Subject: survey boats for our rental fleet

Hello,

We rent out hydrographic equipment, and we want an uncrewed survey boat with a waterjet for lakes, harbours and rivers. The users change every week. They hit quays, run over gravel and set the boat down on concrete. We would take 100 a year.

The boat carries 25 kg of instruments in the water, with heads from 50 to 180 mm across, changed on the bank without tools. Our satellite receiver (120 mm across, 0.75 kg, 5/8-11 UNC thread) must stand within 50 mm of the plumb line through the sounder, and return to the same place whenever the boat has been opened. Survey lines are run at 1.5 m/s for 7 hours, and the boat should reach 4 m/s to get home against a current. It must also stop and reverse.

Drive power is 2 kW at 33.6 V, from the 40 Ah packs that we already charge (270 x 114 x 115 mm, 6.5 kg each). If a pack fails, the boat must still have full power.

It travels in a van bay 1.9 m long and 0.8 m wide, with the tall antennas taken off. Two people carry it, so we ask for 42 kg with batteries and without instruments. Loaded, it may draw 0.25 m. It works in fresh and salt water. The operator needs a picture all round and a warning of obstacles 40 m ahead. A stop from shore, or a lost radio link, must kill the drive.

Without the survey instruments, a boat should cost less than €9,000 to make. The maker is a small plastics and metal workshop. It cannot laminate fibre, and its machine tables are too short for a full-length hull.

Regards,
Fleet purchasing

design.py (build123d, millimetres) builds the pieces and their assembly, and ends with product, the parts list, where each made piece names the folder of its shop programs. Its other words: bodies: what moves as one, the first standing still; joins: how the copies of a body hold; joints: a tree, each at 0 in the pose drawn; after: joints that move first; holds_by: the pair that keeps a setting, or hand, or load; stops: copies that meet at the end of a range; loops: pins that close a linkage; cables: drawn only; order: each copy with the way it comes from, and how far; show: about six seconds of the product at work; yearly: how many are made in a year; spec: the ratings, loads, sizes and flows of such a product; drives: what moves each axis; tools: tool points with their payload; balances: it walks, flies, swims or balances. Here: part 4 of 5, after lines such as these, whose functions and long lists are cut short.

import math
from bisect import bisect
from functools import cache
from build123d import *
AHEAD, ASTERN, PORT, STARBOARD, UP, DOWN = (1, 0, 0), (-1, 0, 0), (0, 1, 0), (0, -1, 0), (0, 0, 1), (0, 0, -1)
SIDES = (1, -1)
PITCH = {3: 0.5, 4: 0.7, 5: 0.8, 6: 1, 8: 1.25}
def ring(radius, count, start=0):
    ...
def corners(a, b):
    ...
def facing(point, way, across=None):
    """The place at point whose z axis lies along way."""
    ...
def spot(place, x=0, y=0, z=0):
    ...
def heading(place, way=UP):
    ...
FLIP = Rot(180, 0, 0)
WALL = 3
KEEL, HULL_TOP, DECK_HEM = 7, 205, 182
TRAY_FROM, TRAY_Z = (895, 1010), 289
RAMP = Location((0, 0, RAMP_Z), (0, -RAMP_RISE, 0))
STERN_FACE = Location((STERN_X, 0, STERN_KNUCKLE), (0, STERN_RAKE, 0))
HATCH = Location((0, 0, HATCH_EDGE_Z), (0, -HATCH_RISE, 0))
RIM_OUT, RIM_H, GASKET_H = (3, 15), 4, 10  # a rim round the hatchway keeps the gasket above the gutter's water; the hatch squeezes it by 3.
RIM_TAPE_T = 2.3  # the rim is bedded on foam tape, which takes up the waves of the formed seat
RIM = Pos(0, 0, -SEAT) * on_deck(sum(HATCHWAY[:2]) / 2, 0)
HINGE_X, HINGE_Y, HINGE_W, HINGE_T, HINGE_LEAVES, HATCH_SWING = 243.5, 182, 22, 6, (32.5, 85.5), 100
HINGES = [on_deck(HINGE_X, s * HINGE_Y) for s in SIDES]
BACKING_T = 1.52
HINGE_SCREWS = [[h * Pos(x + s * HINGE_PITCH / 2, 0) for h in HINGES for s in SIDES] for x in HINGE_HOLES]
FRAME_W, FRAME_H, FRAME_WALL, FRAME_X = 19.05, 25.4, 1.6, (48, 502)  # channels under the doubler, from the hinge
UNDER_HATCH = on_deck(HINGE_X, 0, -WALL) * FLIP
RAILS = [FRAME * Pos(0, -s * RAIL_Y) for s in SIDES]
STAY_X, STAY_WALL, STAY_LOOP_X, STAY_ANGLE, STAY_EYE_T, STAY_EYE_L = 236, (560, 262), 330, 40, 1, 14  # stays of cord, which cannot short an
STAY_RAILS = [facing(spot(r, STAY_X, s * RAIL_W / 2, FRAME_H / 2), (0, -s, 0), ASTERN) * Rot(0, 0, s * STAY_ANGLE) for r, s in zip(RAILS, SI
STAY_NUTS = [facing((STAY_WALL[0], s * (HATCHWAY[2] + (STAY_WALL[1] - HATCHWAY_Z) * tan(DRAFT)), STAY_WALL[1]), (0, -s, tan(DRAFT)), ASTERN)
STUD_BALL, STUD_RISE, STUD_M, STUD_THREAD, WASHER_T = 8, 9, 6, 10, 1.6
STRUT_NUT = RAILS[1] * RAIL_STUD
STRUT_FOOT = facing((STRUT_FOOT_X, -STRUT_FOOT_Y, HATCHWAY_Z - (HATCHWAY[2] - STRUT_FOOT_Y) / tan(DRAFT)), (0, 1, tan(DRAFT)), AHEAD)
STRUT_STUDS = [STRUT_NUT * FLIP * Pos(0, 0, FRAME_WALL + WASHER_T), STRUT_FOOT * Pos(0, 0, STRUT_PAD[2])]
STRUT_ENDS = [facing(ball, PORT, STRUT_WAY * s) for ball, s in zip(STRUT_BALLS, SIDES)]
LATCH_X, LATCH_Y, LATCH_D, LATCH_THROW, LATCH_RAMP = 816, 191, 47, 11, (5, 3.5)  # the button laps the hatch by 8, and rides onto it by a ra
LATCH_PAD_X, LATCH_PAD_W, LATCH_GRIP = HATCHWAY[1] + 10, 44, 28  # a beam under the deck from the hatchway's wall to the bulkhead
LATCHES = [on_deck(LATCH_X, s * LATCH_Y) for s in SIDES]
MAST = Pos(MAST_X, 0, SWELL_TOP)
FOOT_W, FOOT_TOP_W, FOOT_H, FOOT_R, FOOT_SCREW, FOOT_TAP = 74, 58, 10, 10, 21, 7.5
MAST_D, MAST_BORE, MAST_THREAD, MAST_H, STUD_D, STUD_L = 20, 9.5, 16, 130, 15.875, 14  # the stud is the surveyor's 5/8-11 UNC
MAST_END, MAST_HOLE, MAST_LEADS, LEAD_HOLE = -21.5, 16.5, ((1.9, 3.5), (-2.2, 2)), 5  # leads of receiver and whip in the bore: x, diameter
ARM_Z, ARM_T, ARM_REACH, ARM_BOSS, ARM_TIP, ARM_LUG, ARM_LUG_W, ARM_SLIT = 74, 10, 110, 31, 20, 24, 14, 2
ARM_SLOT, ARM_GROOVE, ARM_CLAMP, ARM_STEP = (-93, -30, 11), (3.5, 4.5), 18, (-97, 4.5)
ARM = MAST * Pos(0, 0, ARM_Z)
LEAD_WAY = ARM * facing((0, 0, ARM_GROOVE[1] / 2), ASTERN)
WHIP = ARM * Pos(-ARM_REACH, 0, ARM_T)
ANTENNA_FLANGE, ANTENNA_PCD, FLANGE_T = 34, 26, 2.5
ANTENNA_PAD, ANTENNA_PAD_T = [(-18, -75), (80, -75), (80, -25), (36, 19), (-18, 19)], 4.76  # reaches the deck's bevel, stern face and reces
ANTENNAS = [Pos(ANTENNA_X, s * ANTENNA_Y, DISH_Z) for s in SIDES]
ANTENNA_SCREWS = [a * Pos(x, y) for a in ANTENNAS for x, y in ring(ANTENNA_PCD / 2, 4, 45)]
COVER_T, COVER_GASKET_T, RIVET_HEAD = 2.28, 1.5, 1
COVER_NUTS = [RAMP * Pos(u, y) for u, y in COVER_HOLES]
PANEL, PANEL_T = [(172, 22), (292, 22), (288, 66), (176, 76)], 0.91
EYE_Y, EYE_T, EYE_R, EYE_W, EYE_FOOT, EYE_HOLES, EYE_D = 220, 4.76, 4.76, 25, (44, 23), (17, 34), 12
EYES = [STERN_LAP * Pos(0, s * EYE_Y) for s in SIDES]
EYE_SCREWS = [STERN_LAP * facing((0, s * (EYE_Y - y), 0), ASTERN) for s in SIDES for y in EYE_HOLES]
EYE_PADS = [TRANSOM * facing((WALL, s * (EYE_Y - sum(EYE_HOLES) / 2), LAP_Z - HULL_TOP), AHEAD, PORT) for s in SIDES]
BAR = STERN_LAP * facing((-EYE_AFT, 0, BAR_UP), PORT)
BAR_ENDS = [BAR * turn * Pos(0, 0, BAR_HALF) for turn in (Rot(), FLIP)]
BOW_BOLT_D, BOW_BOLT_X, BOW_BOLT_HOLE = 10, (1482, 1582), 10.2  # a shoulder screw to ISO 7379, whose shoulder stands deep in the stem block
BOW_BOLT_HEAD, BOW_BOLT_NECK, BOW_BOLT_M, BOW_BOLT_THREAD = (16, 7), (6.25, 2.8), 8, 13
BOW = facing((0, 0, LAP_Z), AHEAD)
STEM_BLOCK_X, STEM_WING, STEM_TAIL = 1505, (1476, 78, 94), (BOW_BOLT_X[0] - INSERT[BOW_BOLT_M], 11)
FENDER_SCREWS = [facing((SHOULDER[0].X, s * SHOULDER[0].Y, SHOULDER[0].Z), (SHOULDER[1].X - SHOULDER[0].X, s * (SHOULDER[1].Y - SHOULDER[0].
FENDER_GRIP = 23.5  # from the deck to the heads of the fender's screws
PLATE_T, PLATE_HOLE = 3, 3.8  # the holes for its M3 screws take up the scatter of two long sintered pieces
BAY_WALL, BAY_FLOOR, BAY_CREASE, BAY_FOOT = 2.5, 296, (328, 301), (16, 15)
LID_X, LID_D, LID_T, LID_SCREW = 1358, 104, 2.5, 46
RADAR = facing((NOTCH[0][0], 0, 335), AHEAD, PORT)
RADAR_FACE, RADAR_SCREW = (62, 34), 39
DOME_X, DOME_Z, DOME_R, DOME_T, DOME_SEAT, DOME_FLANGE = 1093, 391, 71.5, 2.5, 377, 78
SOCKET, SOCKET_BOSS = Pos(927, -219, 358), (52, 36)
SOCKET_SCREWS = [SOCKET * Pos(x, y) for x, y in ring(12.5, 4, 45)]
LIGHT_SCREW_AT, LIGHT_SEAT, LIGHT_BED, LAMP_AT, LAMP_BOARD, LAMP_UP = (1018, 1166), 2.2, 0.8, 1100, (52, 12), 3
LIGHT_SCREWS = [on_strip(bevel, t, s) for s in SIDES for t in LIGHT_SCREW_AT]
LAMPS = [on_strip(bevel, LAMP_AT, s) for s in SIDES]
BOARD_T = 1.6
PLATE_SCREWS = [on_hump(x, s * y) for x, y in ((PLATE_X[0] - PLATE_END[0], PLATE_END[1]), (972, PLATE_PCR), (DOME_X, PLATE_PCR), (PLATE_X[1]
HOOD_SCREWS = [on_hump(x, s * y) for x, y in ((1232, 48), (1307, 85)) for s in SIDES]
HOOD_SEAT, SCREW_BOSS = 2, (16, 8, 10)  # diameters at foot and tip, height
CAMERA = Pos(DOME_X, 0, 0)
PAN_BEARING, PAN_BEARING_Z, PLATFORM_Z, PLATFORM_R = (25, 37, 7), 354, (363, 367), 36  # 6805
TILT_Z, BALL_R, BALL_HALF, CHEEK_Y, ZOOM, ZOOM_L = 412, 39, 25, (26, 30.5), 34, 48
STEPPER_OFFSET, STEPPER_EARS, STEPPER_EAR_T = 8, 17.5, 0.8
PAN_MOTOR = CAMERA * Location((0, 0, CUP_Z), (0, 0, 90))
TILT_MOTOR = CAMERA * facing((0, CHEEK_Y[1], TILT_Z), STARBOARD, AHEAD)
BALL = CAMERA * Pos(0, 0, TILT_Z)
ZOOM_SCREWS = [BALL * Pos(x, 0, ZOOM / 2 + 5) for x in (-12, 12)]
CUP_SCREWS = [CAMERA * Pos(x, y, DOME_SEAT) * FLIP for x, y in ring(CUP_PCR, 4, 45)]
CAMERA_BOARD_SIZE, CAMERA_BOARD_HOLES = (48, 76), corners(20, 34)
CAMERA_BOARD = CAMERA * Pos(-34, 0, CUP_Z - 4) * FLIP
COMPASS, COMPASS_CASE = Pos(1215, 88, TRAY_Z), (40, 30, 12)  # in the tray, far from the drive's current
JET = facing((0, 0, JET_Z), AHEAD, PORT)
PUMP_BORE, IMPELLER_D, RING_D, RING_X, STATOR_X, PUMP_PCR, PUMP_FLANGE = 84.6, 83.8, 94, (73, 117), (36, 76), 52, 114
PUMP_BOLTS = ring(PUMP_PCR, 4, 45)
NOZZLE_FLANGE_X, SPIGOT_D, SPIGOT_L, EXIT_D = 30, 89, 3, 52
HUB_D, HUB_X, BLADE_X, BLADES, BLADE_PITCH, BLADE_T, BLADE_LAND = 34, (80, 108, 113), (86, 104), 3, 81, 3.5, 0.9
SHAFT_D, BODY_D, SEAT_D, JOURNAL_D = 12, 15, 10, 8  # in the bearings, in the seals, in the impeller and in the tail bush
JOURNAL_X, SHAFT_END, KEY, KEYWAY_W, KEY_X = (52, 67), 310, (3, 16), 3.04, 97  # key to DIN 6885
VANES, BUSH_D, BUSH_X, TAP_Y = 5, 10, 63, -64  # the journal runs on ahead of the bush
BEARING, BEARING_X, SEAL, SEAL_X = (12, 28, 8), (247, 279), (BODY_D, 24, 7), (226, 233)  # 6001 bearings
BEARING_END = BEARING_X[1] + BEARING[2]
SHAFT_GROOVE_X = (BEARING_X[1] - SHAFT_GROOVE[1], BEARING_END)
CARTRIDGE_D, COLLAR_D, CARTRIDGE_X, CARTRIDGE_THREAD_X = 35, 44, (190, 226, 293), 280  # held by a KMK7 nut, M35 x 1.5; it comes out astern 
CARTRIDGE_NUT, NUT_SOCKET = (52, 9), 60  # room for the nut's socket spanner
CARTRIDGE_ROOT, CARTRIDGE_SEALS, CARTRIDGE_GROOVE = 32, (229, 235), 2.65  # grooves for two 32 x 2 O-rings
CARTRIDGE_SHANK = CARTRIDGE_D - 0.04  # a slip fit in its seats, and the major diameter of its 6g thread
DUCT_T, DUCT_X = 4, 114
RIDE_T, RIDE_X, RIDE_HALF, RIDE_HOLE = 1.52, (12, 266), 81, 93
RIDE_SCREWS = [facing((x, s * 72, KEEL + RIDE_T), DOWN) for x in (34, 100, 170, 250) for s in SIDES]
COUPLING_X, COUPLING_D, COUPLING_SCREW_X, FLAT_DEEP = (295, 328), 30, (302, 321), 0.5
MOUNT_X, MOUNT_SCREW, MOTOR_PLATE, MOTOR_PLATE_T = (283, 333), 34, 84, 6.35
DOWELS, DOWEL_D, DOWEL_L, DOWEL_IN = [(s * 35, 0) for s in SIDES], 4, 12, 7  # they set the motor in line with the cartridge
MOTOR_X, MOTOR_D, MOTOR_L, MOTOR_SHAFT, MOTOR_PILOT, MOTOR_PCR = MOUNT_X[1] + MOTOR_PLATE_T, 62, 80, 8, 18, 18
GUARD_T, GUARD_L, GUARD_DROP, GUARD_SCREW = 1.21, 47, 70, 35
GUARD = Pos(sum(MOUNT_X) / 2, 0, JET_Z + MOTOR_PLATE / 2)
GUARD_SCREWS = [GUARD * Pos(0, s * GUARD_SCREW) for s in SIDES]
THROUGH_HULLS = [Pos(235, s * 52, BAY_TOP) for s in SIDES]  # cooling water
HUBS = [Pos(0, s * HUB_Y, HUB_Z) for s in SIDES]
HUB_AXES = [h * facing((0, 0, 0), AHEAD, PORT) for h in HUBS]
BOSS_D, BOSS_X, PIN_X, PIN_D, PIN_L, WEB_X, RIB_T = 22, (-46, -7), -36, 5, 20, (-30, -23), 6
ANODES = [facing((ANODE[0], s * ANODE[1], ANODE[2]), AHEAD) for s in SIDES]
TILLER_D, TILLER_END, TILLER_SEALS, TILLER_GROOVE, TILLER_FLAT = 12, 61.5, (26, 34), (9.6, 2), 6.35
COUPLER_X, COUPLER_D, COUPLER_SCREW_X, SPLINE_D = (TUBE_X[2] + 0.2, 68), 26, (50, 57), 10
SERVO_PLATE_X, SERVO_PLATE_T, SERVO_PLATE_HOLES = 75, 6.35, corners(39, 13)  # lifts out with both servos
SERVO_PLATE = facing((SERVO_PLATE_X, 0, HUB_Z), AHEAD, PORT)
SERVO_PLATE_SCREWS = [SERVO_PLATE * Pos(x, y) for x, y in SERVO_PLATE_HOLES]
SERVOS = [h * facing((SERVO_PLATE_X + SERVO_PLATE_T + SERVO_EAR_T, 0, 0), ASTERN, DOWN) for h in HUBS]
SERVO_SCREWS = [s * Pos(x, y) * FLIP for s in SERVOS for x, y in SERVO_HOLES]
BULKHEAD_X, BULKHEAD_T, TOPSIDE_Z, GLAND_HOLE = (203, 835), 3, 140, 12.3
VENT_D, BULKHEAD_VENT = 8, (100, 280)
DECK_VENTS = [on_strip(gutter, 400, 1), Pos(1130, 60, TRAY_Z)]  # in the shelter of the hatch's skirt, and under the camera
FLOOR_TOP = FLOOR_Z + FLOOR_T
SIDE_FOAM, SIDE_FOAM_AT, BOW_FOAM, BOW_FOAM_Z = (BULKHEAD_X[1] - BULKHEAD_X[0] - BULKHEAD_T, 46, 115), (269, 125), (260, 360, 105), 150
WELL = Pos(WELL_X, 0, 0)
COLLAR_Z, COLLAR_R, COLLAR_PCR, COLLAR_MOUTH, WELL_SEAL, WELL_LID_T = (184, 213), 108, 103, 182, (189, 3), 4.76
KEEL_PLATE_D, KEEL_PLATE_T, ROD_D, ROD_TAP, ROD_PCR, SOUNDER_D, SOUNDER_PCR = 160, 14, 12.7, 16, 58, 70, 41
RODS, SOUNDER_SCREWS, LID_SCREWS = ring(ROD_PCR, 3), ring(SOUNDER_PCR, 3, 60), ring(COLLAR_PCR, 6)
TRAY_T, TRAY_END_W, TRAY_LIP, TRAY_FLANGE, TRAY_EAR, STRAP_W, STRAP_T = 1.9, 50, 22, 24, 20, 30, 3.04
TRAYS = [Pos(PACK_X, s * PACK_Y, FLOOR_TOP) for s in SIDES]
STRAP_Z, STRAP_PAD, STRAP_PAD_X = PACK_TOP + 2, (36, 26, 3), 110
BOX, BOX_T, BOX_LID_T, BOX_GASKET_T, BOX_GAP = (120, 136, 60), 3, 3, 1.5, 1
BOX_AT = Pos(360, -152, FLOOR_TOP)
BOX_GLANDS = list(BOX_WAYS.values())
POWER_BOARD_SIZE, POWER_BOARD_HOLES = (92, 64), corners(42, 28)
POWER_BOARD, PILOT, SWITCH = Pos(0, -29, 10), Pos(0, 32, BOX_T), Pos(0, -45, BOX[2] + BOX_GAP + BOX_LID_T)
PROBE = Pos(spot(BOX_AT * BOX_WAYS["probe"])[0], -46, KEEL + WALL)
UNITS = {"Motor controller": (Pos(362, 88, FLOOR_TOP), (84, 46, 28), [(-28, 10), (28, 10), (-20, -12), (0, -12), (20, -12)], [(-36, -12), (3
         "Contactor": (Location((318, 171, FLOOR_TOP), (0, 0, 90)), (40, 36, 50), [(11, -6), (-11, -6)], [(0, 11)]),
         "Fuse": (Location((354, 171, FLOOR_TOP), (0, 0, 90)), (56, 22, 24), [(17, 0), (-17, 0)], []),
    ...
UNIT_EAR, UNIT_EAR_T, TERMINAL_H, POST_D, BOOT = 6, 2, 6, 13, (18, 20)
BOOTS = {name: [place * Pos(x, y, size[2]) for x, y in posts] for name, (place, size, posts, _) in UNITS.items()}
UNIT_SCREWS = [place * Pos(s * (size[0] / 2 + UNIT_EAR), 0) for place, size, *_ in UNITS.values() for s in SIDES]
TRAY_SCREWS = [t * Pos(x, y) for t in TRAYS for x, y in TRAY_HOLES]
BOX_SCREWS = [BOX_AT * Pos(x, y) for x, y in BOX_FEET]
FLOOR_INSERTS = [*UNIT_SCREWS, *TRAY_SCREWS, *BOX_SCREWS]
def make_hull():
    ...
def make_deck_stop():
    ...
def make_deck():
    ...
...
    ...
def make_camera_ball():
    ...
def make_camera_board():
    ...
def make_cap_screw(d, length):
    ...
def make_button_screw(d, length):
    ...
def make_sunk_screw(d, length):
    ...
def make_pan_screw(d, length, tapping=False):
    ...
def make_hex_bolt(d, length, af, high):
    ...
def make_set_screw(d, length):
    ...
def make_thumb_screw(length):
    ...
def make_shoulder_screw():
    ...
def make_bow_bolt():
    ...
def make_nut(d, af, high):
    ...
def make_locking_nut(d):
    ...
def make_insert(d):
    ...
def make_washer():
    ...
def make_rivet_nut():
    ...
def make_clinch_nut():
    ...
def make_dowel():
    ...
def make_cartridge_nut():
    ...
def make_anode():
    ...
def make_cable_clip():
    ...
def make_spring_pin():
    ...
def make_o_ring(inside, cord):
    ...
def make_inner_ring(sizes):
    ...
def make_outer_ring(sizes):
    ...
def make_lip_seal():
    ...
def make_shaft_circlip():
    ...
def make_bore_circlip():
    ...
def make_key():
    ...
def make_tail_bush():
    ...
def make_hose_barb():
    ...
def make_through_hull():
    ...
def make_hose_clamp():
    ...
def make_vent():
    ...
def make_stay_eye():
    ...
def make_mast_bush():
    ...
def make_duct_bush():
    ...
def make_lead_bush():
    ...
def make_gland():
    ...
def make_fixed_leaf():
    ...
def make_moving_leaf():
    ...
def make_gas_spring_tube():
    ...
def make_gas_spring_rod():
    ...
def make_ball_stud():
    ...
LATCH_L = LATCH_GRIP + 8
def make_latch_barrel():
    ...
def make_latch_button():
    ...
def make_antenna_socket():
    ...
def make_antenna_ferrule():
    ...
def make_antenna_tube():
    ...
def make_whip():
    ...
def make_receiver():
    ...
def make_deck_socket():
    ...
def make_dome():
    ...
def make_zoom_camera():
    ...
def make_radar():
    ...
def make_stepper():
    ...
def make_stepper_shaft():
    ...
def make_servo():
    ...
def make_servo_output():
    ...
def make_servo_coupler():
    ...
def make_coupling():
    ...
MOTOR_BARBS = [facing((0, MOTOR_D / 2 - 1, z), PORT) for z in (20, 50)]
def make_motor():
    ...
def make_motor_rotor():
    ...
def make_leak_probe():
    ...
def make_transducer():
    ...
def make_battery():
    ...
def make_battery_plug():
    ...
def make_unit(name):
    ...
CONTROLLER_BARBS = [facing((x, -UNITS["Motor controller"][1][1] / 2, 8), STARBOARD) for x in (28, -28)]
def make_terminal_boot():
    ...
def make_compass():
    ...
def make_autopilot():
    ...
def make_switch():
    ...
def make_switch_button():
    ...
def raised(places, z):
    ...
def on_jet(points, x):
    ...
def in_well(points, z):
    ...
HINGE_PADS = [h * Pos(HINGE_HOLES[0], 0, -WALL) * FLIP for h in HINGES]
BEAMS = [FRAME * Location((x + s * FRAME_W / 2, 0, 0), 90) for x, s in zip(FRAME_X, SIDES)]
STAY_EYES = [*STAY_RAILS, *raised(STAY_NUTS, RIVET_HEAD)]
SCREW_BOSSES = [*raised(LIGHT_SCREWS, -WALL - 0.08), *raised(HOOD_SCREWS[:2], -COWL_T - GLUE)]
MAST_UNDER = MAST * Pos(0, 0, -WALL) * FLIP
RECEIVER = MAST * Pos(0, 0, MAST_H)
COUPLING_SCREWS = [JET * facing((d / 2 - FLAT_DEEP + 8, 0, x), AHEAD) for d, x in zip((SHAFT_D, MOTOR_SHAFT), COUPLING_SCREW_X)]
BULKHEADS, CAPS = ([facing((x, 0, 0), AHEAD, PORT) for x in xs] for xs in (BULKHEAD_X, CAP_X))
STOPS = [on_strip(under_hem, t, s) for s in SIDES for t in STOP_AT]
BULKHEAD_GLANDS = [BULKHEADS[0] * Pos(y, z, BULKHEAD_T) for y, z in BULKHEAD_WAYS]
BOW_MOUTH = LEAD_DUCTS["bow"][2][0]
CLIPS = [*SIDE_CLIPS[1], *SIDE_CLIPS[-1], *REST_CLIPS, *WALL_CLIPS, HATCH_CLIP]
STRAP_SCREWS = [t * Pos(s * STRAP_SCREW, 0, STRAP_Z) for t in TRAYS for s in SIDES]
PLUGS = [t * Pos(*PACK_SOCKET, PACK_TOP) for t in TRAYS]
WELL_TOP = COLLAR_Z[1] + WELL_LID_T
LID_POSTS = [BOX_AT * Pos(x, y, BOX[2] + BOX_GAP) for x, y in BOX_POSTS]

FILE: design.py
POWER_BOARD_SCREWS = [BOX_AT * POWER_BOARD * Pos(x, y) for x, y in POWER_BOARD_HOLES]
CAMERA_BOARD_SCREWS = [CAMERA_BOARD * Pos(x, y) for x, y in CAMERA_BOARD_HOLES]
BAY_LID_SCREWS = [Pos(LID_X, s * LID_SCREW, BAY_FLOOR) for s in SIDES]
PIVOT = BALL * facing((0, -BALL_HALF, 0), STARBOARD)
ON_RAMP = heading(RAMP)
VENTS = [*raised(DECK_VENTS, -WALL), *(b * Pos(*BULKHEAD_VENT, BULKHEAD_T) * FLIP for b in BULKHEADS)]
MOTOR_AT, CONTROLLER_AT = JET * Pos(0, 0, MOTOR_X), UNITS["Motor controller"][0]
# Roots of the hose tails, as the cooling water passes them
HOSE_TAILS = [JET * Pos(TAP_Y, 0, STATOR_X[1] + 4), THROUGH_HULLS[1] * Pos(0, 0, -3) * FLIP, THROUGH_HULLS[1] * Pos(0, 0, 10), *(MOTOR_AT * p for p in MOTOR_BARBS),
              *(CONTROLLER_AT * p for p in CONTROLLER_BARBS), THROUGH_HULLS[0] * Pos(0, 0, 10)]

if __name__ == "__main__":
    assembly = Compound(children=[
        Location() * make_hull(),  # Hull-1
        Location() * make_deck(),  # Deck-1
        *[p * make_deck_stop() for p in STOPS],  # Deck stop
        Location() * make_lap_bead(),  # Lap bead-1
        Location() * make_fender(),  # Fender-1
        Location() * make_grip_core(),  # Grip core-1
        *[p * make_pan_screw(4.2, 45, True) for p in raised(FENDER_SCREWS, FENDER_GRIP)],  # Fender screw
        BOW * Pos(0, 0, BOW_BOLT_X[0]) * make_bow_bolt(),  # Bow bolt-1
        Location() * make_stem_block(),  # Stem block-1
        BOW * Pos(0, 0, STEM_TAIL[0]) * FLIP * make_insert(BOW_BOLT_M),  # Stem insert-1
        BULKHEADS[0] * make_aft_bulkhead(),  # Aft bulkhead-1
        BULKHEADS[1] * make_forward_bulkhead(),  # Forward bulkhead-1
        CAPS[0] * make_aft_cap(),  # Aft cap-1
        CAPS[1] * make_forward_cap(),  # Forward cap-1
        Location() * make_aft_bead(),  # Aft bead-1
        Location() * make_forward_bead(),  # Forward bead-1
        *[p * make_gland() for p in BULKHEAD_GLANDS],  # Bulkhead gland
        *[p * FLIP * make_nut(12, 15, 2.8) for p in raised(BULKHEAD_GLANDS, -BULKHEAD_T)],  # Bulkhead nut
        *[p * make_vent() for p in VENTS],  # Vent
        Location() * make_bow_duct(),  # Bow duct-1
        BOW_MOUTH * make_duct_bush(),  # Duct bush-1
        Location() * make_socket_duct(),  # Socket duct-1
        Location() * make_port_light_duct(),  # Port light duct-1
        Location() * make_starboard_light_duct(),  # Starboard light duct-1
        *[p * make_cable_clip() for p in CLIPS],  # Cable clip
        Pos(0, 0, FLOOR_TOP) * make_floor(),  # Floor-1
        *[p * make_insert(4) for p in FLOOR_INSERTS],  # Floor insert
        *[Pos(BULKHEAD_X[0] + BULKHEAD_T, s * SIDE_FOAM_AT[0], SIDE_FOAM_AT[1]) * make_side_foam() for s in SIDES],  # Side buoyancy block
        Pos(BULKHEAD_X[1] + BULKHEAD_T, 0, BOW_FOAM_Z) * make_bow_foam(),  # Bow buoyancy block-1

        HATCH * make_hatch(),  # Hatch-1
        RIM * make_rim_tape(),  # Rim tape-1
        RIM * Pos(0, 0, RIM_TAPE_T) * make_hatchway_rim(),  # Hatchway rim-1
        RIM * Pos(0, 0, RIM_TAPE_T + RIM_H) * make_hatch_gasket(),  # Hatch gasket-1
        UNDER_HATCH * make_hatch_doubler(),  # Hatch doubler-1
        *[p * make_fixed_leaf() for p in HINGES],  # Hinge fixed leaf
        *[p * make_moving_leaf() for p in HINGES],  # Hinge moving leaf
        *[p * make_hinge_pad() for p in HINGE_PADS],  # Hinge pad
        *[p * make_sunk_screw(4, 16) for p in raised(HINGE_SCREWS[0], HINGE_T)],  # Hinge screw
        *[p * make_sunk_screw(4, 20) for p in raised(HINGE_SCREWS[1], HINGE_T)],  # Long hinge screw
        *[p * make_hatch_rail() for p in RAILS],  # Hatch rail
        *[p * make_hatch_beam() for p in BEAMS],  # Hatch beam
        *[p * FLIP * make_locking_nut(4) for p in raised(HINGE_SCREWS[1], -WALL - BACKING_T - FRAME_WALL)],  # Hinge nut
        *[p * make_stay_eye() for p in STAY_EYES],  # Stay eye
        *[p * make_button_screw(4, 8) for p in raised(STAY_RAILS, STAY_EYE_T)],  # Stay rail screw

        *[p * FLIP * make_locking_nut(4) for p in raised(STAY_RAILS, -FRAME_WALL)],  # Stay nut
        *[p * make_button_screw(4, 12) for p in raised(STAY_NUTS, RIVET_HEAD + STAY_EYE_T)],  # Stay deck screw
        STRUT_FOOT * make_spring_pad(),  # Spring pad-1
        *[p * make_ball_stud() for p in STRUT_STUDS],  # Ball stud
        STRUT_NUT * FLIP * Pos(0, 0, FRAME_WALL) * make_washer(),  # Stud washer-1
        STRUT_NUT * make_nut(STUD_M, 10, 5.2),  # Stud nut-1
        STRUT_ENDS[0] * make_gas_spring_tube(),  # Gas spring tube-1
        STRUT_ENDS[1] * make_gas_spring_rod(),  # Gas spring rod-1
        *[p * make_latch_barrel() for p in LATCHES],  # Latch barrel
        *[p * make_latch_button() for p in LATCHES],  # Latch button
        *[Pos(0, s * LATCH_Y) * make_latch_pad() for s in SIDES],  # Latch pad
        *[p * FLIP * make_nut(12, 18, 6) for p in raised(LATCHES, -LATCH_GRIP)],  # Latch nut
        MAST * make_mast_foot(),  # Mast foot-1
        MAST_UNDER * make_mast_backing(),  # Mast backing plate-1
        *[MAST_UNDER * Pos(x, y, BACKING_T) * make_button_screw(4, 10) for x, y in corners(FOOT_SCREW, FOOT_SCREW)],  # Mast screw
        MAST * make_mast(),  # Mast-1
        MAST_UNDER * Pos(0, 0, BACKING_T) * make_nut(MAST_THREAD, 24, 14.8),  # Mast nut-1
        MAST * Pos(0, 0, MAST_END) * make_mast_bush(),  # Mast bush-1
        LEAD_WAY * make_lead_bush(),  # Lead bush-1
        ARM * make_whip_arm(),  # Whip arm-1
        ARM * facing((ARM_CLAMP, ARM_LUG_W / 2, ARM_T / 2), PORT) * make_cap_screw(4, 14),  # Arm screw-1
        WHIP * make_whip(),  # Whip antenna-1
        WHIP * Pos(0, 0, ARM_STEP[1] - ARM_T) * FLIP * make_nut(6, 10, 3),  # Whip nut-1
        RECEIVER * make_receiver(),  # Satellite receiver-1

        *[p * turn * make_antenna_pad() for p, turn in zip(raised(ANTENNAS, -WALL - ANTENNA_PAD_T / 2), (Rot(), FLIP))],  # Antenna pad
        *[p * make_antenna_socket() for p in ANTENNAS],  # Antenna socket
        *[p * make_pan_screw(3, 12) for p in raised(ANTENNA_SCREWS, FLANGE_T)],  # Antenna screw
        *[p * make_antenna_ferrule() for p in ANTENNAS],  # Antenna ferrule
        *[p * make_antenna_tube() for p in ANTENNAS],  # Antenna tube
        *[p * make_rivet_nut() for p in (*COVER_NUTS, *STAY_NUTS)],  # Rivet nut
        RAMP * make_cover_gasket(),  # Cover gasket-1
        RAMP * Pos(0, 0, RIVET_HEAD) * make_stern_cover(),  # Stern cover-1
        *[p * make_button_screw(4, 14) for p in raised(COVER_NUTS, RIVET_HEAD + COVER_T)],  # Cover screw
        STERN_FACE * facing((-PANEL_T / 2, 0, 0), AHEAD, PORT) * make_stern_panel(),  # Stern panel-1
        EYES[0] * make_port_eye(),  # Port eye-1
        EYES[1] * make_starboard_eye(),  # Starboard eye-1
        *[p * make_eye_pad() for p in EYE_PADS],  # Eye pad
        *[p * make_button_screw(5, 20) for p in raised(EYE_SCREWS, EYE_T)],  # Eye screw
        BAR * make_crossbar(),  # Crossbar-1
        *[p * make_bar_plug() for p in BAR_ENDS],  # Crossbar plug
        *[p * make_button_screw(5, 12) for p in raised(BAR_ENDS, EYE_T)],  # Crossbar screw

        Location() * make_coaming(),  # Coaming-1
        Location() * make_cowl(),  # Cowl-1
        Location() * make_ledge(),  # Cowl ledge-1
        *[p * make_insert(3) for p in raised(PLATE_SCREWS, -PLATE_T)],  # Ledge insert
        Location() * make_radar_bay(),  # Radar bay-1
        *[p * make_insert(3) for p in raised(BAY_LID_SCREWS, -LID_T)],  # Bay insert
        Pos(LID_X, 0, TRAY_Z) * make_bay_gasket(),  # Bay gasket-1
        Pos(LID_X, 0, BAY_FLOOR) * make_bay_lid(),  # Bay lid-1
        *[p * make_sunk_screw(3, 6) for p in BAY_LID_SCREWS],  # Bay lid screw
        COMPASS * make_compass(),  # Compass-1
        RADAR * make_radar(),  # Radar-1
        *[RADAR * Pos(s * RADAR_SCREW, 0, BAY_WALL) * make_button_screw(3, 8) for s in SIDES],  # Radar screw
        Location() * make_hood(),  # Radar hood-1
        *[p * make_pan_screw(2.9, 13, True) for p in raised(HOOD_SCREWS, HOOD_SEAT)],  # Hood screw
        Location() * make_port_lens(),  # Port light-1
        Location() * make_starboard_lens(),  # Starboard light-1
        *[p * make_lamp_board() for p in raised(LAMPS, LAMP_UP)],  # Lamp board
        *[p * make_pan_screw(2.9, 13, True) for p in raised(LIGHT_SCREWS, LIGHT_SEAT)],  # Light screw
        *[p * make_screw_boss() for p in SCREW_BOSSES],  # Screw boss
        Location() * make_socket_boss(),  # Socket boss-1
        SOCKET * make_deck_socket(),  # Deck socket-1
        *[p * make_pan_screw(2.2, 6.5, True) for p in raised(SOCKET_SCREWS, 1.5)],  # Socket screw

        Location() * make_plate_tape(),  # Camera plate seal-1
        Location() * make_camera_plate(),  # Camera plate-1
        *[p * make_sunk_screw(3, 8) for p in raised(PLATE_SCREWS, -0.2)],  # Camera plate screw
        *[p * make_insert(3) for p in CUP_SCREWS],  # Camera plate insert
        CAMERA * Pos(0, 0, DOME_SEAT + 0.5) * make_o_ring(148, 2),  # Dome O-ring-1
        CAMERA * Pos(0, 0, DOME_Z) * make_dome(),  # Dome-1
        CAMERA * make_camera_housing(),  # Camera housing-1
        *[p * make_pan_screw(3, 10) for p in raised(CUP_SCREWS, 6)],  # Housing screw
        *[p * make_insert(3) for p in (*CAMERA_BOARD_SCREWS, *stepper_screws(PAN_MOTOR))],  # Housing insert
        CAMERA_BOARD * make_camera_board(),  # Camera board-1
        *[p * make_pan_screw(3, 6) for p in raised(CAMERA_BOARD_SCREWS, BOARD_T)],  # Camera board screw
        CAMERA * Pos(0, 0, PAN_BEARING_Z) * make_outer_ring(PAN_BEARING),  # Pan bearing outer ring-1
        CAMERA * Pos(0, 0, PAN_BEARING_Z) * make_inner_ring(PAN_BEARING),  # Pan bearing inner ring-1
        *[p * make_stepper() for p in (PAN_MOTOR, TILT_MOTOR)],  # Stepper
        *[p * make_stepper_shaft() for p in (PAN_MOTOR, TILT_MOTOR)],  # Stepper shaft
        *[p * make_pan_screw(3, 5) for m in (PAN_MOTOR, TILT_MOTOR) for p in raised(stepper_screws(m), STEPPER_EAR_T)],  # Stepper screw
        CAMERA * make_camera_yoke(),  # Camera yoke-1
        *[p * make_insert(3) for p in stepper_screws(TILT_MOTOR)],  # Yoke insert
        BALL * make_camera_ball(),  # Camera ball-1
        PIVOT * make_insert(3),  # Ball insert-1
        PIVOT * make_shoulder_screw(),  # Tilt pivot-1
        BALL * make_zoom_camera(),  # Zoom camera-1
        *[p * make_pan_screw(3, 10) for p in ZOOM_SCREWS],  # Zoom screw

        Location() * make_duct(),  # Intake duct-1
        *[p * FLIP * make_insert(5) for p in on_jet(PUMP_BOLTS, DUCT_X)],  # Pump insert
        *[p * make_insert(4) for p in RIDE_SCREWS],  # Ride plate insert
        Pos(0, 0, KEEL) * make_ride_plate(),  # Ride plate-1
        Pos(0, 0, KEEL + RIDE_T) * make_intake_grate(),  # Intake grate-1
        *[p * make_button_screw(4, 8) for p in raised(RIDE_SCREWS, RIDE_T)],  # Ride plate screw
        JET * make_wear_ring(),  # Wear ring-1
        JET * make_stator(),  # Stator-1
        JET * Pos(0, 0, BUSH_X) * make_tail_bush(),  # Tail bush-1
        JET * Pos(TAP_Y, 0, STATOR_X[1]) * make_insert(5),  # Tap insert-1
        JET * Pos(TAP_Y, 0, STATOR_X[1]) * make_hose_barb(),  # Cooling tap-1
        JET * make_nozzle(),  # Nozzle-1
        *[p * FLIP * make_cap_screw(5, 90) for p in on_jet(PUMP_BOLTS, NOZZLE_FLANGE_X)],  # Pump bolt
        JET * make_impeller(),  # Impeller-1
        JET * facing((SEAT_D / 2 - 1.8, 0, KEY_X), AHEAD, UP) * make_key(),  # Impeller key-1
        JET * Pos(0, 0, HUB_X[0]) * FLIP * make_locking_nut(SEAT_D),  # Impeller nut-1
        JET * make_shaft(),  # Shaft-1
        JET * make_cartridge(),  # Shaft cartridge-1
        *[JET * Pos(0, 0, x + CARTRIDGE_GROOVE / 2) * make_o_ring(CARTRIDGE_ROOT, 2) for x in CARTRIDGE_SEALS],  # Cartridge O-ring
        JET * Pos(0, 0, MOUNT_X[0]) * make_cartridge_nut(),  # Cartridge nut-1
        *[JET * Pos(0, 0, x + SEAL[2]) * FLIP * make_lip_seal() for x in SEAL_X],  # Lip seal
        *[JET * Pos(0, 0, x) * make_outer_ring(BEARING) for x in BEARING_X],  # Shaft bearing outer ring
        *[JET * Pos(0, 0, x) * make_inner_ring(BEARING) for x in BEARING_X],  # Shaft bearing inner ring
        JET * make_bearing_spacer(),  # Bearing spacer-1
        *[JET * Pos(0, 0, x + 0.05) * make_shaft_circlip() for x in SHAFT_GROOVE_X],  # Shaft circlip
        JET * Pos(0, 0, BEARING_END + 0.05) * make_bore_circlip(),  # Bore circlip-1
        JET * make_coupling(),  # Coupling-1
        *[p * make_set_screw(5, 8) for p in COUPLING_SCREWS],  # Coupling screw
        Location() * make_motor_mount(),  # Motor mount-1
        *[p * make_insert(5) for p in on_jet(corners(MOUNT_SCREW, MOUNT_SCREW), MOUNT_X[1])],  # Mount insert
        *[p * make_dowel() for p in on_jet(DOWELS, MOUNT_X[1] - DOWEL_IN)],  # Mount dowel
        JET * Pos(0, 0, MOUNT_X[1]) * make_motor_plate(),  # Motor plate-1
        *[p * make_hex_bolt(5, 14, 8, 3.5) for p in on_jet(corners(MOUNT_SCREW, MOUNT_SCREW), MOTOR_X)],  # Motor plate screw
        MOTOR_AT * make_motor(),  # Motor-1
        MOTOR_AT * make_motor_rotor(),  # Motor rotor-1
        *[p * FLIP * make_cap_screw(4, 12) for p in on_jet(ring(MOTOR_PCR, 4, 45), MOUNT_X[1])],  # Motor screw
        *[p * make_insert(4) for p in GUARD_SCREWS],  # Guard insert
        GUARD * make_coupling_guard(),  # Coupling guard-1
        *[p * make_button_screw(4, 8) for p in raised(GUARD_SCREWS, GUARD_T)],  # Guard screw
        *[p * make_through_hull() for p in THROUGH_HULLS],  # Through-hull
        *[p * make_nut(8, 13, 4) for p in raised(THROUGH_HULLS, WALL)],  # Through-hull nut
        *[p * make_hose_clamp() for p in HOSE_TAILS],  # Hose clamp
        PROBE * make_leak_probe(),  # Leak probe-1

        HUBS[0] * make_port_deflector(),  # Port deflector-1
        HUBS[1] * make_starboard_deflector(),  # Starboard deflector-1
        *[h * p * make_anode() for h, p in zip(HUBS, ANODES)],  # Anode
        *[p * Pos(PIN_X, 0, -PIN_L / 2) * make_spring_pin() for p in HUBS],  # Deflector pin
        *[p * make_tiller() for p in HUB_AXES],  # Deflector shaft
        *[p * Pos(0, 0, x + TILLER_GROOVE[1] / 2) * make_o_ring(9.5, 1.5) for p in HUB_AXES for x in TILLER_SEALS],  # Shaft O-ring
        *[p * make_stern_tube() for p in HUB_AXES],  # Stern tube
        Location() * make_servo_bracket(),  # Servo bracket-1
        *[p * make_insert(5) for p in SERVO_PLATE_SCREWS],  # Bracket insert
        SERVO_PLATE * make_servo_plate(),  # Servo plate-1
        *[p * make_cap_screw(5, 14) for p in raised(SERVO_PLATE_SCREWS, SERVO_PLATE_T)],  # Servo plate screw
        *[p * make_servo() for p in SERVOS],  # Servo
        *[p * make_servo_output() for p in SERVOS],  # Servo output
        *[p * make_cap_screw(5, 10) for p in SERVO_SCREWS],  # Servo screw
        *[p * make_servo_coupler() for p in HUB_AXES],  # Servo coupler
        *[p * Pos(x, 0, TILLER_D / 2 - 1 + 8) * make_set_screw(6, 8) for p in HUBS for x in COUPLER_SCREW_X],  # Coupler screw

        WELL * make_well_foot(),  # Well foot-1
        WELL * make_well_tube(),  # Well tube-1
        WELL * make_well_collar(),  # Well collar-1
        *[p * make_insert(4) for p in in_well(LID_SCREWS, COLLAR_Z[1])],  # Collar insert
        WELL * Pos(0, 0, COLLAR_Z[1] - WELL_SEAL[1] / 4) * make_o_ring(*WELL_SEAL),  # Well O-ring-1
        WELL * Pos(0, 0, COLLAR_Z[1]) * make_well_lid(),  # Well lid-1
        *[p * make_thumb_screw(10) for p in in_well(LID_SCREWS, WELL_TOP)],  # Well thumb screw
        WELL * Pos(0, 0, WELL_TOP) * make_gland(),  # Well gland-1
        *[p * make_well_rod() for p in in_well(RODS, KEEL_PLATE_T)],  # Well rod
        *[p * make_cap_screw(6, 16) for p in in_well(RODS, WELL_TOP)],  # Rod top screw
        *[p * FLIP * make_sunk_screw(6, 25) for p in in_well(RODS, 0)],  # Rod bottom screw
        WELL * make_keel_plate(),  # Keel plate-1
        WELL * make_transducer(),  # Transducer-1
        *[p * make_cap_screw(4, 16) for p in in_well(SOUNDER_SCREWS, KEEL_PLATE_T + 5)],  # Transducer screw

        *[p * make_battery_tray() for p in TRAYS],  # Battery tray
        *[p * FLIP * make_clinch_nut() for p in raised(STRAP_SCREWS, -TRAY_T)],  # Tray nut
        *[p * make_button_screw(4, 8) for p in raised(TRAY_SCREWS, TRAY_T)],  # Tray screw
        *[p * make_battery() for p in raised(TRAYS, TRAY_T)],  # Battery
        *[p * make_battery_plug() for p in PLUGS],  # Battery plug
        *[p * make_hold_down() for p in raised(TRAYS, STRAP_Z)],  # Hold-down
        *[p * Pos(s * STRAP_PAD_X, 0) * make_hold_down_pad() for p in raised(TRAYS, STRAP_Z) for s in SIDES],  # Hold-down pad
        *[p * make_thumb_screw(8) for p in raised(STRAP_SCREWS, STRAP_T)],  # Hold-down screw
        UNITS["Motor controller"][0] * make_unit("Motor controller"),  # Motor controller-1
        UNITS["Contactor"][0] * make_unit("Contactor"),  # Contactor-1
        UNITS["Fuse"][0] * make_unit("Fuse"),  # Fuse-1
        UNITS["Combiner"][0] * make_unit("Combiner"),  # Combiner-1
        UNITS["Radio"][0] * make_unit("Radio"),  # Radio-1
        UNITS["Network switch"][0] * make_unit("Network switch"),  # Network switch-1
        UNITS["Sounder unit"][0] * make_unit("Sounder unit"),  # Sounder unit-1
        *[p * make_terminal_boot() for places in BOOTS.values() for p in places],  # Terminal boot
        *[p * make_button_screw(4, 8) for p in (*raised(UNIT_SCREWS, UNIT_EAR_T), *raised(BOX_SCREWS, BOX_T))],  # Floor screw
        BOX_AT * make_electronics_box(),  # Electronics box-1
        *[p * make_insert(3) for p in (*POWER_BOARD_SCREWS, *LID_POSTS)],  # Box insert
        *[BOX_AT * p * make_gland() for p in BOX_GLANDS],  # Box gland
        *[BOX_AT * p * FLIP * make_nut(12, 15, 2.8) for p in raised(BOX_GLANDS, -BOX_T)],  # Gland nut
        BOX_AT * POWER_BOARD * make_power_board(),  # Power board-1
        *[p * make_pan_screw(3, 6) for p in raised(POWER_BOARD_SCREWS, BOARD_T)],  # Power board screw
        BOX_AT * PILOT * make_autopilot(),  # Autopilot-1
        BOX_AT * Pos(0, 0, BOX[2]) * make_box_gasket(),  # Box gasket-1
        BOX_AT * Pos(0, 0, BOX[2] + BOX_GAP) * make_box_lid(),  # Box lid-1
        *[p * make_pan_screw(3, 8) for p in raised(LID_POSTS, BOX_LID_T)],  # Box lid screw
        BOX_AT * SWITCH * make_switch(),  # Main switch-1
        BOX_AT * SWITCH * make_switch_button(),  # Main switch button-1
        BOX_AT * SWITCH * Pos(0, 0, -BOX_LID_T) * FLIP * make_nut(19, 22, 3),  # Main switch nut-1
    ])


# ======== The product

def n(name, first, last=None):
    """The copies 1 to first of a piece, or first to last."""
    return [f"{name}-{k}" for k in (range(1, first + 1) if last is None else range(first, last + 1))]


def thread(male, d, start, end, pitch=None):
    return {"male": male, "d": d, "pitch": pitch or PITCH[d], "from": list(start), "to": list(end)}


def axial(male, d, z0, z1, pitch=None, at=(0, 0)):
    return thread(male, d, (*at, z0), (*at, z1), pitch)


def made(name, material, finish, **more):
    return {name: {"folder": name.lower().replace(" ", "_").replace("-", "_"), "material": material, "finish": finish, **more}}


def unit(what, material, finish, grams, **more):
    return {"bought": what, "material": material, "finish": finish, "grams": grams, **more}


def standard(what, *names, finish="stainless steel"):
    return {name: {"bought": what, "finish": finish} for name in names}


def put(copies, way=None, travel=40, **more):
    return {"put": [copies] if isinstance(copies, str) else copies, **({"from": list(way), "travel": travel} if way else {}), **more}


def each(copies, places, travel=25):
    """One step for each copy, which comes along the axis of its place."""
    return [put(copy, heading(place), travel) for copy, place in zip(copies, places)]


def group(name, first, *more):
    return {"group": name, "steps": [put(first), *more]}


def joined(how, base, copies):
    return [[copy, base, how] for copy in copies]


def paired(how, ones, others):
    return [[a, b, how] for a, b in zip(ones, others)]


AL, SHEET_AL, STEEL = "aluminium 6061-T6", "aluminium 5052-H32", "stainless steel 316"
ORANGE, WHITE, BLACK = "#ff5f0f paint", "white paint", "black plastic"
HINGE = "strap hinge 118 x 22, stainless steel 316, with a stop at 100 deg"
GAS_SPRING = "gas spring 6/15, stroke 150, length 365, 100 N, ball sockets, stainless steel 316"
LATCH = "eccentric turn button latch 47 mm, stainless steel 316, quarter turn with stops and detents"
ANTENNA = "glass-fibre collinear antenna 600 mm, N plug, IP67"
MOTOR = "water-cooled brushless motor 33.6 V 2 kW, 3 N m, 6000 rpm, 70 A, with thermistor"
SERVO = "sealed brushless servo actuator 24 to 36 V, 3 A peak, case 90 x 30, steel gears, 110 deg/s, 12 N m continuous, 20 N m peak"
STEPPER = "geared stepper motor 12 V 0.12 A, 1:64, 28 mm can, 0.034 N m"
SHAFT_BEARING = "ball bearing 6001-2RS, 12 x 28 x 8, stainless steel"
CAMERA_BEARING = "ball bearing 6805-ZZ, 25 x 37 x 7, stainless steel, with shields that do not rub"
ADHESIVE = "bead of elastic polyurethane marine adhesive, from the cartridge, on primed faces"
BUTTON = "sealed latching push switch 19 mm, 36 V 5 A"

PIECES = {
    **made("Hull", "ASA", "black paint"),
    **made("Deck", "ASA", ORANGE),
    **made("Hatch", "ASA", ORANGE),
    **made("Fender", "foam", "black rubber"),
    **made("Grip core", "acetal (POM)", BLACK),
    **made("Stem block", "PA12", BLACK),
    **made("Aft bulkhead", "ABS", "grey plastic"),
    **made("Forward bulkhead", "ABS", "grey plastic"),
    **made("Aft cap", "ABS", "grey plastic"),
    **made("Forward cap", "ABS", "grey plastic"),
    **made("Deck stop", "ABS", BLACK),
    **made("Bow duct", "PA12", BLACK),
    **made("Socket duct", "PA12", BLACK),
    **made("Port light duct", "PA12", BLACK),
    **made("Starboard light duct", "PA12", BLACK),
    **made("Floor", "ABS", "grey plastic"),
    **made("Side buoyancy block", "foam", "yellow plastic"),
    **made("Bow buoyancy block", "foam", "yellow plastic"),
    **made("Hatchway rim", "ABS", BLACK),
    **made("Hatch doubler", SHEET_AL, "aluminium"),
    **made("Hinge pad", SHEET_AL, "aluminium"),
    **made("Spring pad", SHEET_AL, "aluminium"),
    **made("Latch pad", "PA12", BLACK),
    **made("Hatch rail", "aluminium 6063-T6", "aluminium"),
    **made("Hatch beam", "aluminium 6063-T6", "aluminium"),
    **made("Mast foot", AL, "black anodised"),
    **made("Mast backing plate", STEEL, "stainless steel"),
    **made("Mast", AL, "black anodised", threads=[axial(True, MAST_THREAD, MAST_END, 0, 1.5), axial(True, STUD_D, MAST_H + 4.15, MAST_H + STUD_L, 25.4 / 11)]),
    **made("Whip arm", AL, "black anodised"),
    **made("Antenna pad", SHEET_AL, "aluminium"),
    **made("Cover gasket", "foam", "black rubber"),
    **made("Stern cover", SHEET_AL, "dark grey paint"),
    **made("Stern panel", SHEET_AL, "dark grey paint"),
    **made("Port eye", STEEL, "stainless steel"),
    **made("Starboard eye", STEEL, "stainless steel"),
    **made("Eye pad", SHEET_AL, "aluminium"),
    **made("Crossbar", STEEL, "stainless steel"),
    **made("Crossbar plug", STEEL, "stainless steel"),
    **made("Coaming", "PA12", ORANGE),
    **made("Cowl", "ASA", WHITE),
    **made("Cowl ledge", "PA12", BLACK),
    **made("Radar bay", "PA12", ORANGE),
    **made("Bay lid", "PA12", ORANGE),
    **made("Bay gasket", "foam", "black rubber"),
    **made("Screw boss", "PA12", BLACK),
    **made("Radar hood", "PA12", WHITE),
    **made("Port light", "resin", "#b3202c plastic"),
    **made("Starboard light", "resin", "#2f9e44 plastic"),
    **made("Lamp board", "FR4", "green plastic"),
    **made("Socket boss", "PA12", ORANGE),
    **made("Camera plate", "PA12", WHITE),
    **made("Camera housing", "PA12", BLACK),
    **made("Camera board", "FR4", "green plastic"),
    **made("Camera yoke", "PA12", BLACK),
    **made("Camera ball", "PA12", BLACK),
    **made("Intake duct", "PA12", BLACK),
    **made("Ride plate", STEEL, "stainless steel"),
    **made("Intake grate", STEEL, "stainless steel"),
    **made("Wear ring", AL, "dark grey anodised aluminium"),
    **made("Stator", "PA12", BLACK),
    **made("Nozzle", AL, "aluminium"),
    **made("Impeller", AL, "dark grey anodised aluminium"),

    **made("Shaft", STEEL, "stainless steel"),
    **made("Shaft cartridge", AL, "dark grey anodised aluminium", threads=[axial(True, CARTRIDGE_SHANK, CARTRIDGE_THREAD_X, CARTRIDGE_X[2], 1.5)]),
    **made("Bearing spacer", AL, "aluminium"),
    **made("Motor mount", "PA12", BLACK),
    **made("Motor plate", SHEET_AL, "aluminium"),
    **made("Coupling guard", SHEET_AL, "aluminium"),
    **made("Port deflector", "aluminium A356", "aluminium"),
    **made("Starboard deflector", "aluminium A356", "aluminium"),
    **made("Deflector shaft", STEEL, "stainless steel"),
    **made("Stern tube", "phosphor bronze", "bronze"),
    **made("Servo bracket", "PA12", BLACK),
    **made("Servo plate", SHEET_AL, "aluminium"),
    **made("Well foot", "PA12", BLACK),
    **made("Well tube", "PVC", "dark grey plastic"),
    **made("Well collar", "PA12", BLACK),
    **made("Well lid", SHEET_AL, "aluminium"),
    **made("Well rod", AL, "aluminium"),
    **made("Keel plate", "acetal (POM)", BLACK),
    **made("Battery tray", SHEET_AL, "aluminium"),
    **made("Hold-down", SHEET_AL, "aluminium"),
    **made("Hold-down pad", "foam", "black rubber"),
    **made("Electronics box", "PA12", "grey plastic"),
    **made("Power board", "FR4", "green plastic"),
    **made("Box gasket", "foam", "black rubber"),
    **made("Box lid", "acrylic", "clear"),

    **standard("TAPPING 4.2x45", "Fender screw"),
    **standard("TAPPING 2.9x13", "Light screw", "Hood screw"),
    **standard("TAPPING 2.2x6.5", "Socket screw"),
    **standard("ISO4762 M6x16", "Rod top screw"),
    **standard("ISO4762 M5x90", "Pump bolt"),
    **standard("ISO4017 M5x14", "Motor plate screw"),
    **standard("ISO4762 M5x14", "Servo plate screw"),
    **standard("ISO4762 M5x10", "Servo screw"),
    **standard("ISO4762 M4x16", "Transducer screw"),
    **standard("ISO4762 M4x14", "Arm screw"),
    **standard("ISO4762 M4x12", "Motor screw"),
    **standard("ISO7380 M5x20", "Eye screw"),
    **standard("ISO7380 M5x12", "Crossbar screw"),
    **standard("ISO7380 M4x14", "Cover screw"),
    **standard("ISO7380 M4x12", "Stay deck screw"),
    **standard("ISO7380 M4x10", "Mast screw"),
    **standard("ISO7380 M4x8", "Ride plate screw", "Tray screw", "Floor screw", "Stay rail screw", "Guard screw"),
    **standard("ISO7380 M3x8", "Radar screw"),
    **standard("ISO10642 M6x25", "Rod bottom screw"),
    **standard("ISO10642 M4x20", "Long hinge screw"),
    **standard("ISO10642 M4x16", "Hinge screw"),
    **standard("ISO10642 M3x8", "Camera plate screw"),
    **standard("ISO10642 M3x6", "Bay lid screw"),
    **standard("ISO7045 M3x12", "Antenna screw"),
    **standard("ISO7045 M3x10", "Housing screw", "Zoom screw"),
    **standard("ISO7045 M3x8", "Box lid screw"),
    **standard("ISO7045 M3x6", "Camera board screw", "Power board screw"),
    **standard("ISO7045 M3x5", "Stepper screw"),
    **standard("ISO4026 M5x8", "Coupling screw"),
    **standard("ISO4026 M6x8", "Coupler screw"),
    **standard("ISO4035 M12x1.5", "Latch nut"),
    **standard("ISO4032 M16x1.5", "Mast nut"),
    **standard("ISO7040 M10", "Impeller nut"),
    **standard("ISO10511 M4", "Hinge nut", "Stay nut"),
    **standard("ISO4035 M8", "Through-hull nut"),
    **standard("ISO4035 M6", "Whip nut"),
    **standard("ISO4032 M6", "Stud nut"),
    **standard("ISO7089 M6", "Stud washer"),
    **standard("ISO2338 4x12", "Mount dowel"),
    **standard("CLINCH M4", "Tray nut"),
    **standard("INSERT M8x12", "Stem insert", finish="brass"),
    **standard("INSERT M5x8", "Pump insert", "Tap insert", "Mount insert", "Bracket insert", finish="brass"),
    **standard("INSERT M4x6", "Floor insert", "Ride plate insert", "Guard insert", "Collar insert", finish="brass"),
    **standard("INSERT M3x4", "Ledge insert", "Bay insert", "Camera plate insert", "Housing insert", "Yoke insert", "Ball insert", "Box insert", finish="brass"),
    **standard("ORING 9.5x1.5", "Shaft O-ring", finish="black rubber"),
    **standard("ORING 32x2", "Cartridge O-ring", finish="black rubber"),
    **standard("ORING 148x2", "Dome O-ring", finish="black rubber"),
    **standard("ORING 189x3", "Well O-ring", finish="black rubber"),
    **standard("GLAND M12", "Well gland", "Box gland", "Bulkhead gland", finish=BLACK),
    **dict.fromkeys(("Gland nut", "Bulkhead nut"), unit("hex lock nut M12x1.5, 15 across flats, 2.8 high", "brass", "nickel", 2, threads=[axial(False, 12, 0, 2.8, 1.5)])),
    "Rivet nut": unit("blind rivet nut M4, flat head, closed end, sheet 0.5-3, stainless steel", STEEL, "stainless steel", 2, threads=[axial(False, 4, -5.5, -13)]),
    "Deflector pin": unit("slotted spring pin ISO 8752 5 x 20, stainless steel", "stainless spring steel 301", "stainless steel", 1.8),
    "Shaft bearing outer ring": unit(SHAFT_BEARING, "stainless steel 440C", "stainless steel", 15),
    "Shaft bearing inner ring": unit(SHAFT_BEARING, "stainless steel 440C", "stainless steel", 7),
    "Pan bearing outer ring": unit(CAMERA_BEARING, "stainless steel 440C", "stainless steel", 14),
    "Pan bearing inner ring": unit(CAMERA_BEARING, "stainless steel 440C", "stainless steel", 8),
    "Lap bead": unit(ADHESIVE, "polyurethane rubber", "black rubber", 290),
    "Aft bead": unit(ADHESIVE, "polyurethane rubber", "black rubber", 33),
    "Forward bead": unit(ADHESIVE, "polyurethane rubber", "black rubber", 32),
    "Hose clamp": unit("ear clamp for hose 6 mm, stainless steel", "stainless steel 304", "stainless steel", 0.6),
    "Vent": unit("self-adhesive membrane vent 19 mm on a polyester ring, IP67", "PET", "white plastic", 0.1, flexible=True),
    "Stay eye": unit("swaged eye M4 of a 2 mm braided polyester cord, 1 kN, stainless steel 316", STEEL, "stainless steel", 1),
    "Mast bush": unit("slit sealing cable bush for a 9.5 mm bore, cables 3.5 and 2 mm, EPDM", "rubber EPDM", "black rubber", 1),
    "Duct bush": unit("slit sealing cable bush for a 20 mm bore, cables 4, 4 and 3 mm, EPDM", "rubber EPDM", "black rubber", 5),
    "Lead bush": unit("sealing cable bush for a 5 mm hole, cable 2 mm, EPDM", "rubber EPDM", "black rubber", 0.1),
    "Well thumb screw": unit("knurled thumb screw M4 x 10, with collar, head 16 x 9.5", "stainless steel 303", "stainless steel", 8.5, threads=[axial(True, 4, 0, -10)]),
    "Hold-down screw": unit("knurled thumb screw M4 x 8, with collar, head 16 x 9.5", "stainless steel 303", "stainless steel", 8.3, threads=[axial(True, 4, 0, -8)]),
    "Bow bolt": unit("shoulder screw 10 x 100, M8, ISO 7379, stainless steel A4-70", STEEL, "stainless steel", 77, threads=[axial(True, BOW_BOLT_M, -BOW_BOLT_NECK[1], -BOW_BOLT_THREAD)]),
    "Tilt pivot": unit("shoulder screw 4 x 6, M3, 12.9", "alloy steel 12.9", "blackened steel", 1.7, threads=[axial(True, 3, -1.5, -7)]),
    "Lip seal": unit("rotary shaft seal 15 x 24 x 7, type A, FKM, stainless spring", "rubber FKM", "black rubber", 4.6),  # packed with grease between the two
    "Cartridge nut": unit("slotted lock nut KMK7 with locking screw, M35 x 1.5, 52 x 9, stainless steel", STEEL, "stainless steel", 75, threads=[axial(False, CARTRIDGE_SHANK, 0, CARTRIDGE_NUT[1], 1.5)]),
    "Anode": unit("zinc button anode 22 x 7 with M5 stud", "zinc", "zinc", 18, threads=[axial(True, 5, -0.5, -7)]),
    "Cable clip": unit("self-adhesive flat cable clip, opening 20 x 9, nylon", "PA6", BLACK, 2),
    "Shaft circlip": unit("shaft circlip DIN 471 12 x 1, groove 11.5 x 1.1, stainless steel", "stainless spring steel 301", "stainless steel", 0.5, flexible=True),
    "Bore circlip": unit("bore circlip DIN 472 28 x 1.2, groove 29.4 x 1.3, stainless steel", "stainless spring steel 301", "stainless steel", 1.8, flexible=True),
    "Impeller key": unit("parallel key DIN6885 A 3 x 3 x 16, stainless steel 316", STEEL, "stainless steel", 1.1),
    "Tail bush": unit("flanged plain bush 8 x 10 x 10, flange 15, plastic, water-lubricated", "filled pa6 with solid lubricant", "dark grey plastic", 0.6),
    "Cooling tap": unit("hose barb fitting M5, hose 4 mm, straight, brass", "brass", "brass", 3.4, threads=[axial(True, 5, -0.8, -4.5)]),
    "Through-hull": unit("bulkhead hose fitting M8, hose 4 mm, brass, with sealing washer", "brass", "brass", 10, threads=[axial(True, 8, 1, 10, 1.25)]),
    "Rim tape": unit("closed-cell acrylic foam bonding tape 12 x 2.3, adhesive on both faces", "foam", "grey rubber", 38),
    "Hatch gasket": unit("hollow D-section seal 12 x 10, EPDM sponge, self-adhesive, 0.1 N/mm at 40% squeeze", "foam", "black rubber", 60),
    "Camera plate seal": unit("closed-cell foam sealing tape 4.5 x 2, self-adhesive", "foam", "black rubber", 2),
    "Hinge fixed leaf": unit(HINGE, STEEL, "stainless steel", 30),
    "Hinge moving leaf": unit(HINGE, STEEL, "stainless steel", 84),
    "Gas spring tube": unit(GAS_SPRING, STEEL, "stainless steel", 90),
    "Gas spring rod": unit(GAS_SPRING, STEEL, "stainless steel", 47),
    "Ball stud": unit(GAS_SPRING, STEEL, "stainless steel", 6, threads=[axial(True, STUD_M, 0, -STUD_THREAD)]),
    "Latch barrel": unit(LATCH, STEEL, "stainless steel", 20, threads=[axial(True, 12, -1, -LATCH_L, 1.5)]),
    "Latch button": unit(LATCH, STEEL, "stainless steel", 108),
    "Whip antenna": unit("whip antenna 240 mm with M6 stud and coaxial lead", "rubber", BLACK, 35, threads=[axial(True, 6, -2, -ARM_T)]),
    "Satellite receiver": unit("RTK satellite receiver with antenna, 12 V 3 W, IP67, with a four-core pigtail through its 5/8-11 UNC socket", "PC", "#35507e plastic", 750, threads=[axial(False, STUD_D, 0, STUD_L + 2, 25.4 / 11)]),
    "Antenna socket": unit("N flange socket, 5/8-24 UNEF, sealed", "brass", "nickel", 45, threads=[axial(True, STUD_D, 6, 20, 25.4 / 24)]),
    "Antenna ferrule": unit(ANTENNA, "brass", "chrome", 110, threads=[axial(False, STUD_D, 8, 20, 25.4 / 24)]),
    "Antenna tube": unit(ANTENNA, "glass fibre", "#9aa0ab plastic", 120),
    "Deck socket": unit("TNC flange socket, sealed", "brass", "nickel", 22),
    "Dome": unit("camera dome 143 mm, tinted polycarbonate, with flange", "PC", "#17181b plastic", 110),
    "Zoom camera": unit("zoom camera module 12 V 4 W, Ethernet", "aluminium", BLACK, 85, threads=[axial(False, 3, ZOOM / 2, ZOOM / 2 - 7, at=spot(BALL.inverse() * p)[:2]) for p in ZOOM_SCREWS]),
    "Radar": unit("obstacle radar 24 GHz, 50 m, 12 V 2 W, IP67", "PC", "grey plastic", 110, threads=[axial(False, 3, 0, -8, at=(s * RADAR_SCREW, 0)) for s in SIDES]),
    "Stepper": unit(STEPPER, "zinc steel", "zinc steel", 39),
    "Stepper shaft": unit(STEPPER, "steel", "steel", 2),
    "Servo": unit(SERVO, "aluminium", "black anodised", 410),
    "Servo output": unit(SERVO, "steel", "steel", 5),
    "Servo coupler": unit("servo shaft coupler, 10 mm spline to 12 mm bore, 25 N m", "stainless steel 303", "stainless steel", 83,
                          threads=[thread(False, 6, (0, COUPLER_D / 2, x), (0, TILLER_D / 2, x)) for x in COUPLER_SCREW_X]),
    "Coupling": unit("jaw coupling 30 x 33, bores 12 and 8, 7 N m", "aluminium", "aluminium", 50,
                     threads=[thread(False, 5, (COUPLING_D / 2, 0, x), (d / 2, 0, x)) for d, x in zip((SHAFT_D, MOTOR_SHAFT), COUPLING_SCREW_X)]),
    "Motor": unit(MOTOR, "aluminium", "blue anodised aluminium", 950, threads=[axial(False, 4, 0, 9, at=p) for p in ring(MOTOR_PCR, 4, 45)]),
    "Motor rotor": unit(MOTOR, "steel", "steel", 270),
    "Transducer": unit("echo sounder transducer 200 kHz, flanged, IP68", "polyurethane", BLACK, 450),
    "Leak probe": unit("bilge water probe with two stainless pins, potted", "ABS", BLACK, 8),
    "Battery": unit("lithium-ion battery pack 33.6 V 40 Ah, IP67, with sunk handle, 120 A protection board and thermistor", "ABS", "dark grey plastic", 6500),
    "Battery plug": unit("keyed two-pole battery plug 120 A for two 16 mm2 cores, IP67", "PA6", "yellow plastic", 55),
    "Motor controller": unit("water-cooled brushless motor controller 50 V 120 A, potted, with a fused precharge input, cutting back on its own and the motor's temperature", "aluminium", "red anodised aluminium", 260),
    "Terminal boot": unit("insulating boot for a 13 mm terminal post and its lug, cable to 7.5 mm, silicone", "silicone", "black rubber", 2.5),
    "Contactor": unit("sealed contactor 48 V 100 A, coil 12 V 2 W", "PA6", BLACK, 190),
    "Fuse": unit("bolt-down fuse 58 V 100 A in a covered holder", "PA6", BLACK, 55),
    "Combiner": unit("ideal-diode battery combiner 60 V 2 x 120 A, potted, with a fused 10 A outlet", "aluminium", "aluminium", 280),
    "Radio": unit("telemetry and control radio 12 V 6 W, Ethernet, four antenna ports", "aluminium", "black anodised", 190),
    "Network switch": unit("five-port Ethernet switch 12 V 3 W, passing power to its ports", "aluminium", "aluminium", 140),
    "Sounder unit": unit("single-beam echo sounder unit 12 V 5 W, Ethernet", "aluminium", "blue anodised aluminium", 260),
    "Autopilot": unit("autopilot 5 V 2 W with inertial sensor and Ethernet port, on damping tape", "ABS", BLACK, 75),
    "Compass": unit("three-axis compass 5 V, I2C, potted, IP67", "ABS", BLACK, 18),
    "Main switch": unit(BUTTON, "stainless steel 304", "stainless steel", 21.6, threads=[axial(True, 19, 0, -16, 1)]),
    "Main switch button": unit(BUTTON, "stainless steel 304", "stainless steel", 3.6),
    "Main switch nut": unit(BUTTON, "nickel brass", "nickel", 4.2, threads=[axial(False, 19, 0, 3, 1)]),
}

DEFLECTORS = [[f"{side} deflector-1", f"Deflector pin-{k}", f"Deflector shaft-{k}", *n("Shaft O-ring", 2 * k - 1, 2 * k), f"Servo coupler-{k}", f"Servo output-{k}", *n("Coupler screw", 2 * k - 1, 2 * k),
               f"Anode-{k}"]
              for k, side in ((1, "Port"), (2, "Starboard"))]
BODIES = {
    "hull": ["Hull-1"],
    "impeller": ["Shaft-1", "Impeller-1", "Impeller key-1", "Impeller nut-1", *n("Shaft bearing inner ring", 2), *n("Shaft circlip", 2), "Coupling-1", *n("Coupling screw", 2), "Motor rotor-1"],
    "port deflector": DEFLECTORS[0],
    "starboard deflector": DEFLECTORS[1],
    "camera yoke": ["Camera yoke-1", "Pan bearing inner ring-1", "Stepper shaft-1", "Stepper-2", *n("Stepper screw", 3, 4), *n("Yoke insert", 2)],
    "camera ball": ["Camera ball-1", "Ball insert-1", "Tilt pivot-1", "Zoom camera-1", *n("Zoom screw", 2), "Stepper shaft-2"],
    "hatch": ["Hatch-1", "Hatch doubler-1", *n("Hinge moving leaf", 2), *n("Long hinge screw", 4), *n("Hinge nut", 4), *n("Hatch rail", 2), *n("Hatch beam", 2), *n("Stay eye", 2), *n("Stay rail screw", 2), *n("Stay nut", 2),
              "Mast foot-1", "Mast backing plate-1", *n("Mast screw", 4), "Mast-1", "Mast nut-1", "Mast bush-1", "Lead bush-1", "Whip arm-1", "Arm screw-1", "Whip antenna-1", "Whip nut-1", "Satellite receiver-1",
              "Cable clip-11", "Ball stud-1", "Stud washer-1", "Stud nut-1"],
    "spring tube": ["Gas spring tube-1"],
    "spring rod": ["Gas spring rod-1"],
    "port latch": ["Latch button-1"],
    "starboard latch": ["Latch button-2"],
    "switch button": ["Main switch button-1"],
}

BOOTED = [f"{name}-1" for name, places in BOOTS.items() for _ in places]
DUCTS = ["Bow duct-1", "Socket duct-1", "Port light duct-1", "Starboard light duct-1"]
# Every fitting and screw that passes a shell, a cover or the electronics box is bedded in sealant; screws without a locking nut are set with thread lock
# Where stainless steel meets aluminium in the water, the joint is filled with barrier paste
JOINS = [
    *joined("glue", "Hull-1", ["Stem block-1", "Aft bulkhead-1", "Forward bulkhead-1", "Floor-1", *n("Eye pad", 2), "Intake duct-1", "Motor mount-1", "Servo bracket-1", "Leak probe-1"]),
    *joined("glue", "Hull-1", [*n("Deck stop", len(STOPS)), "Well foot-1", "Well tube-1"]),
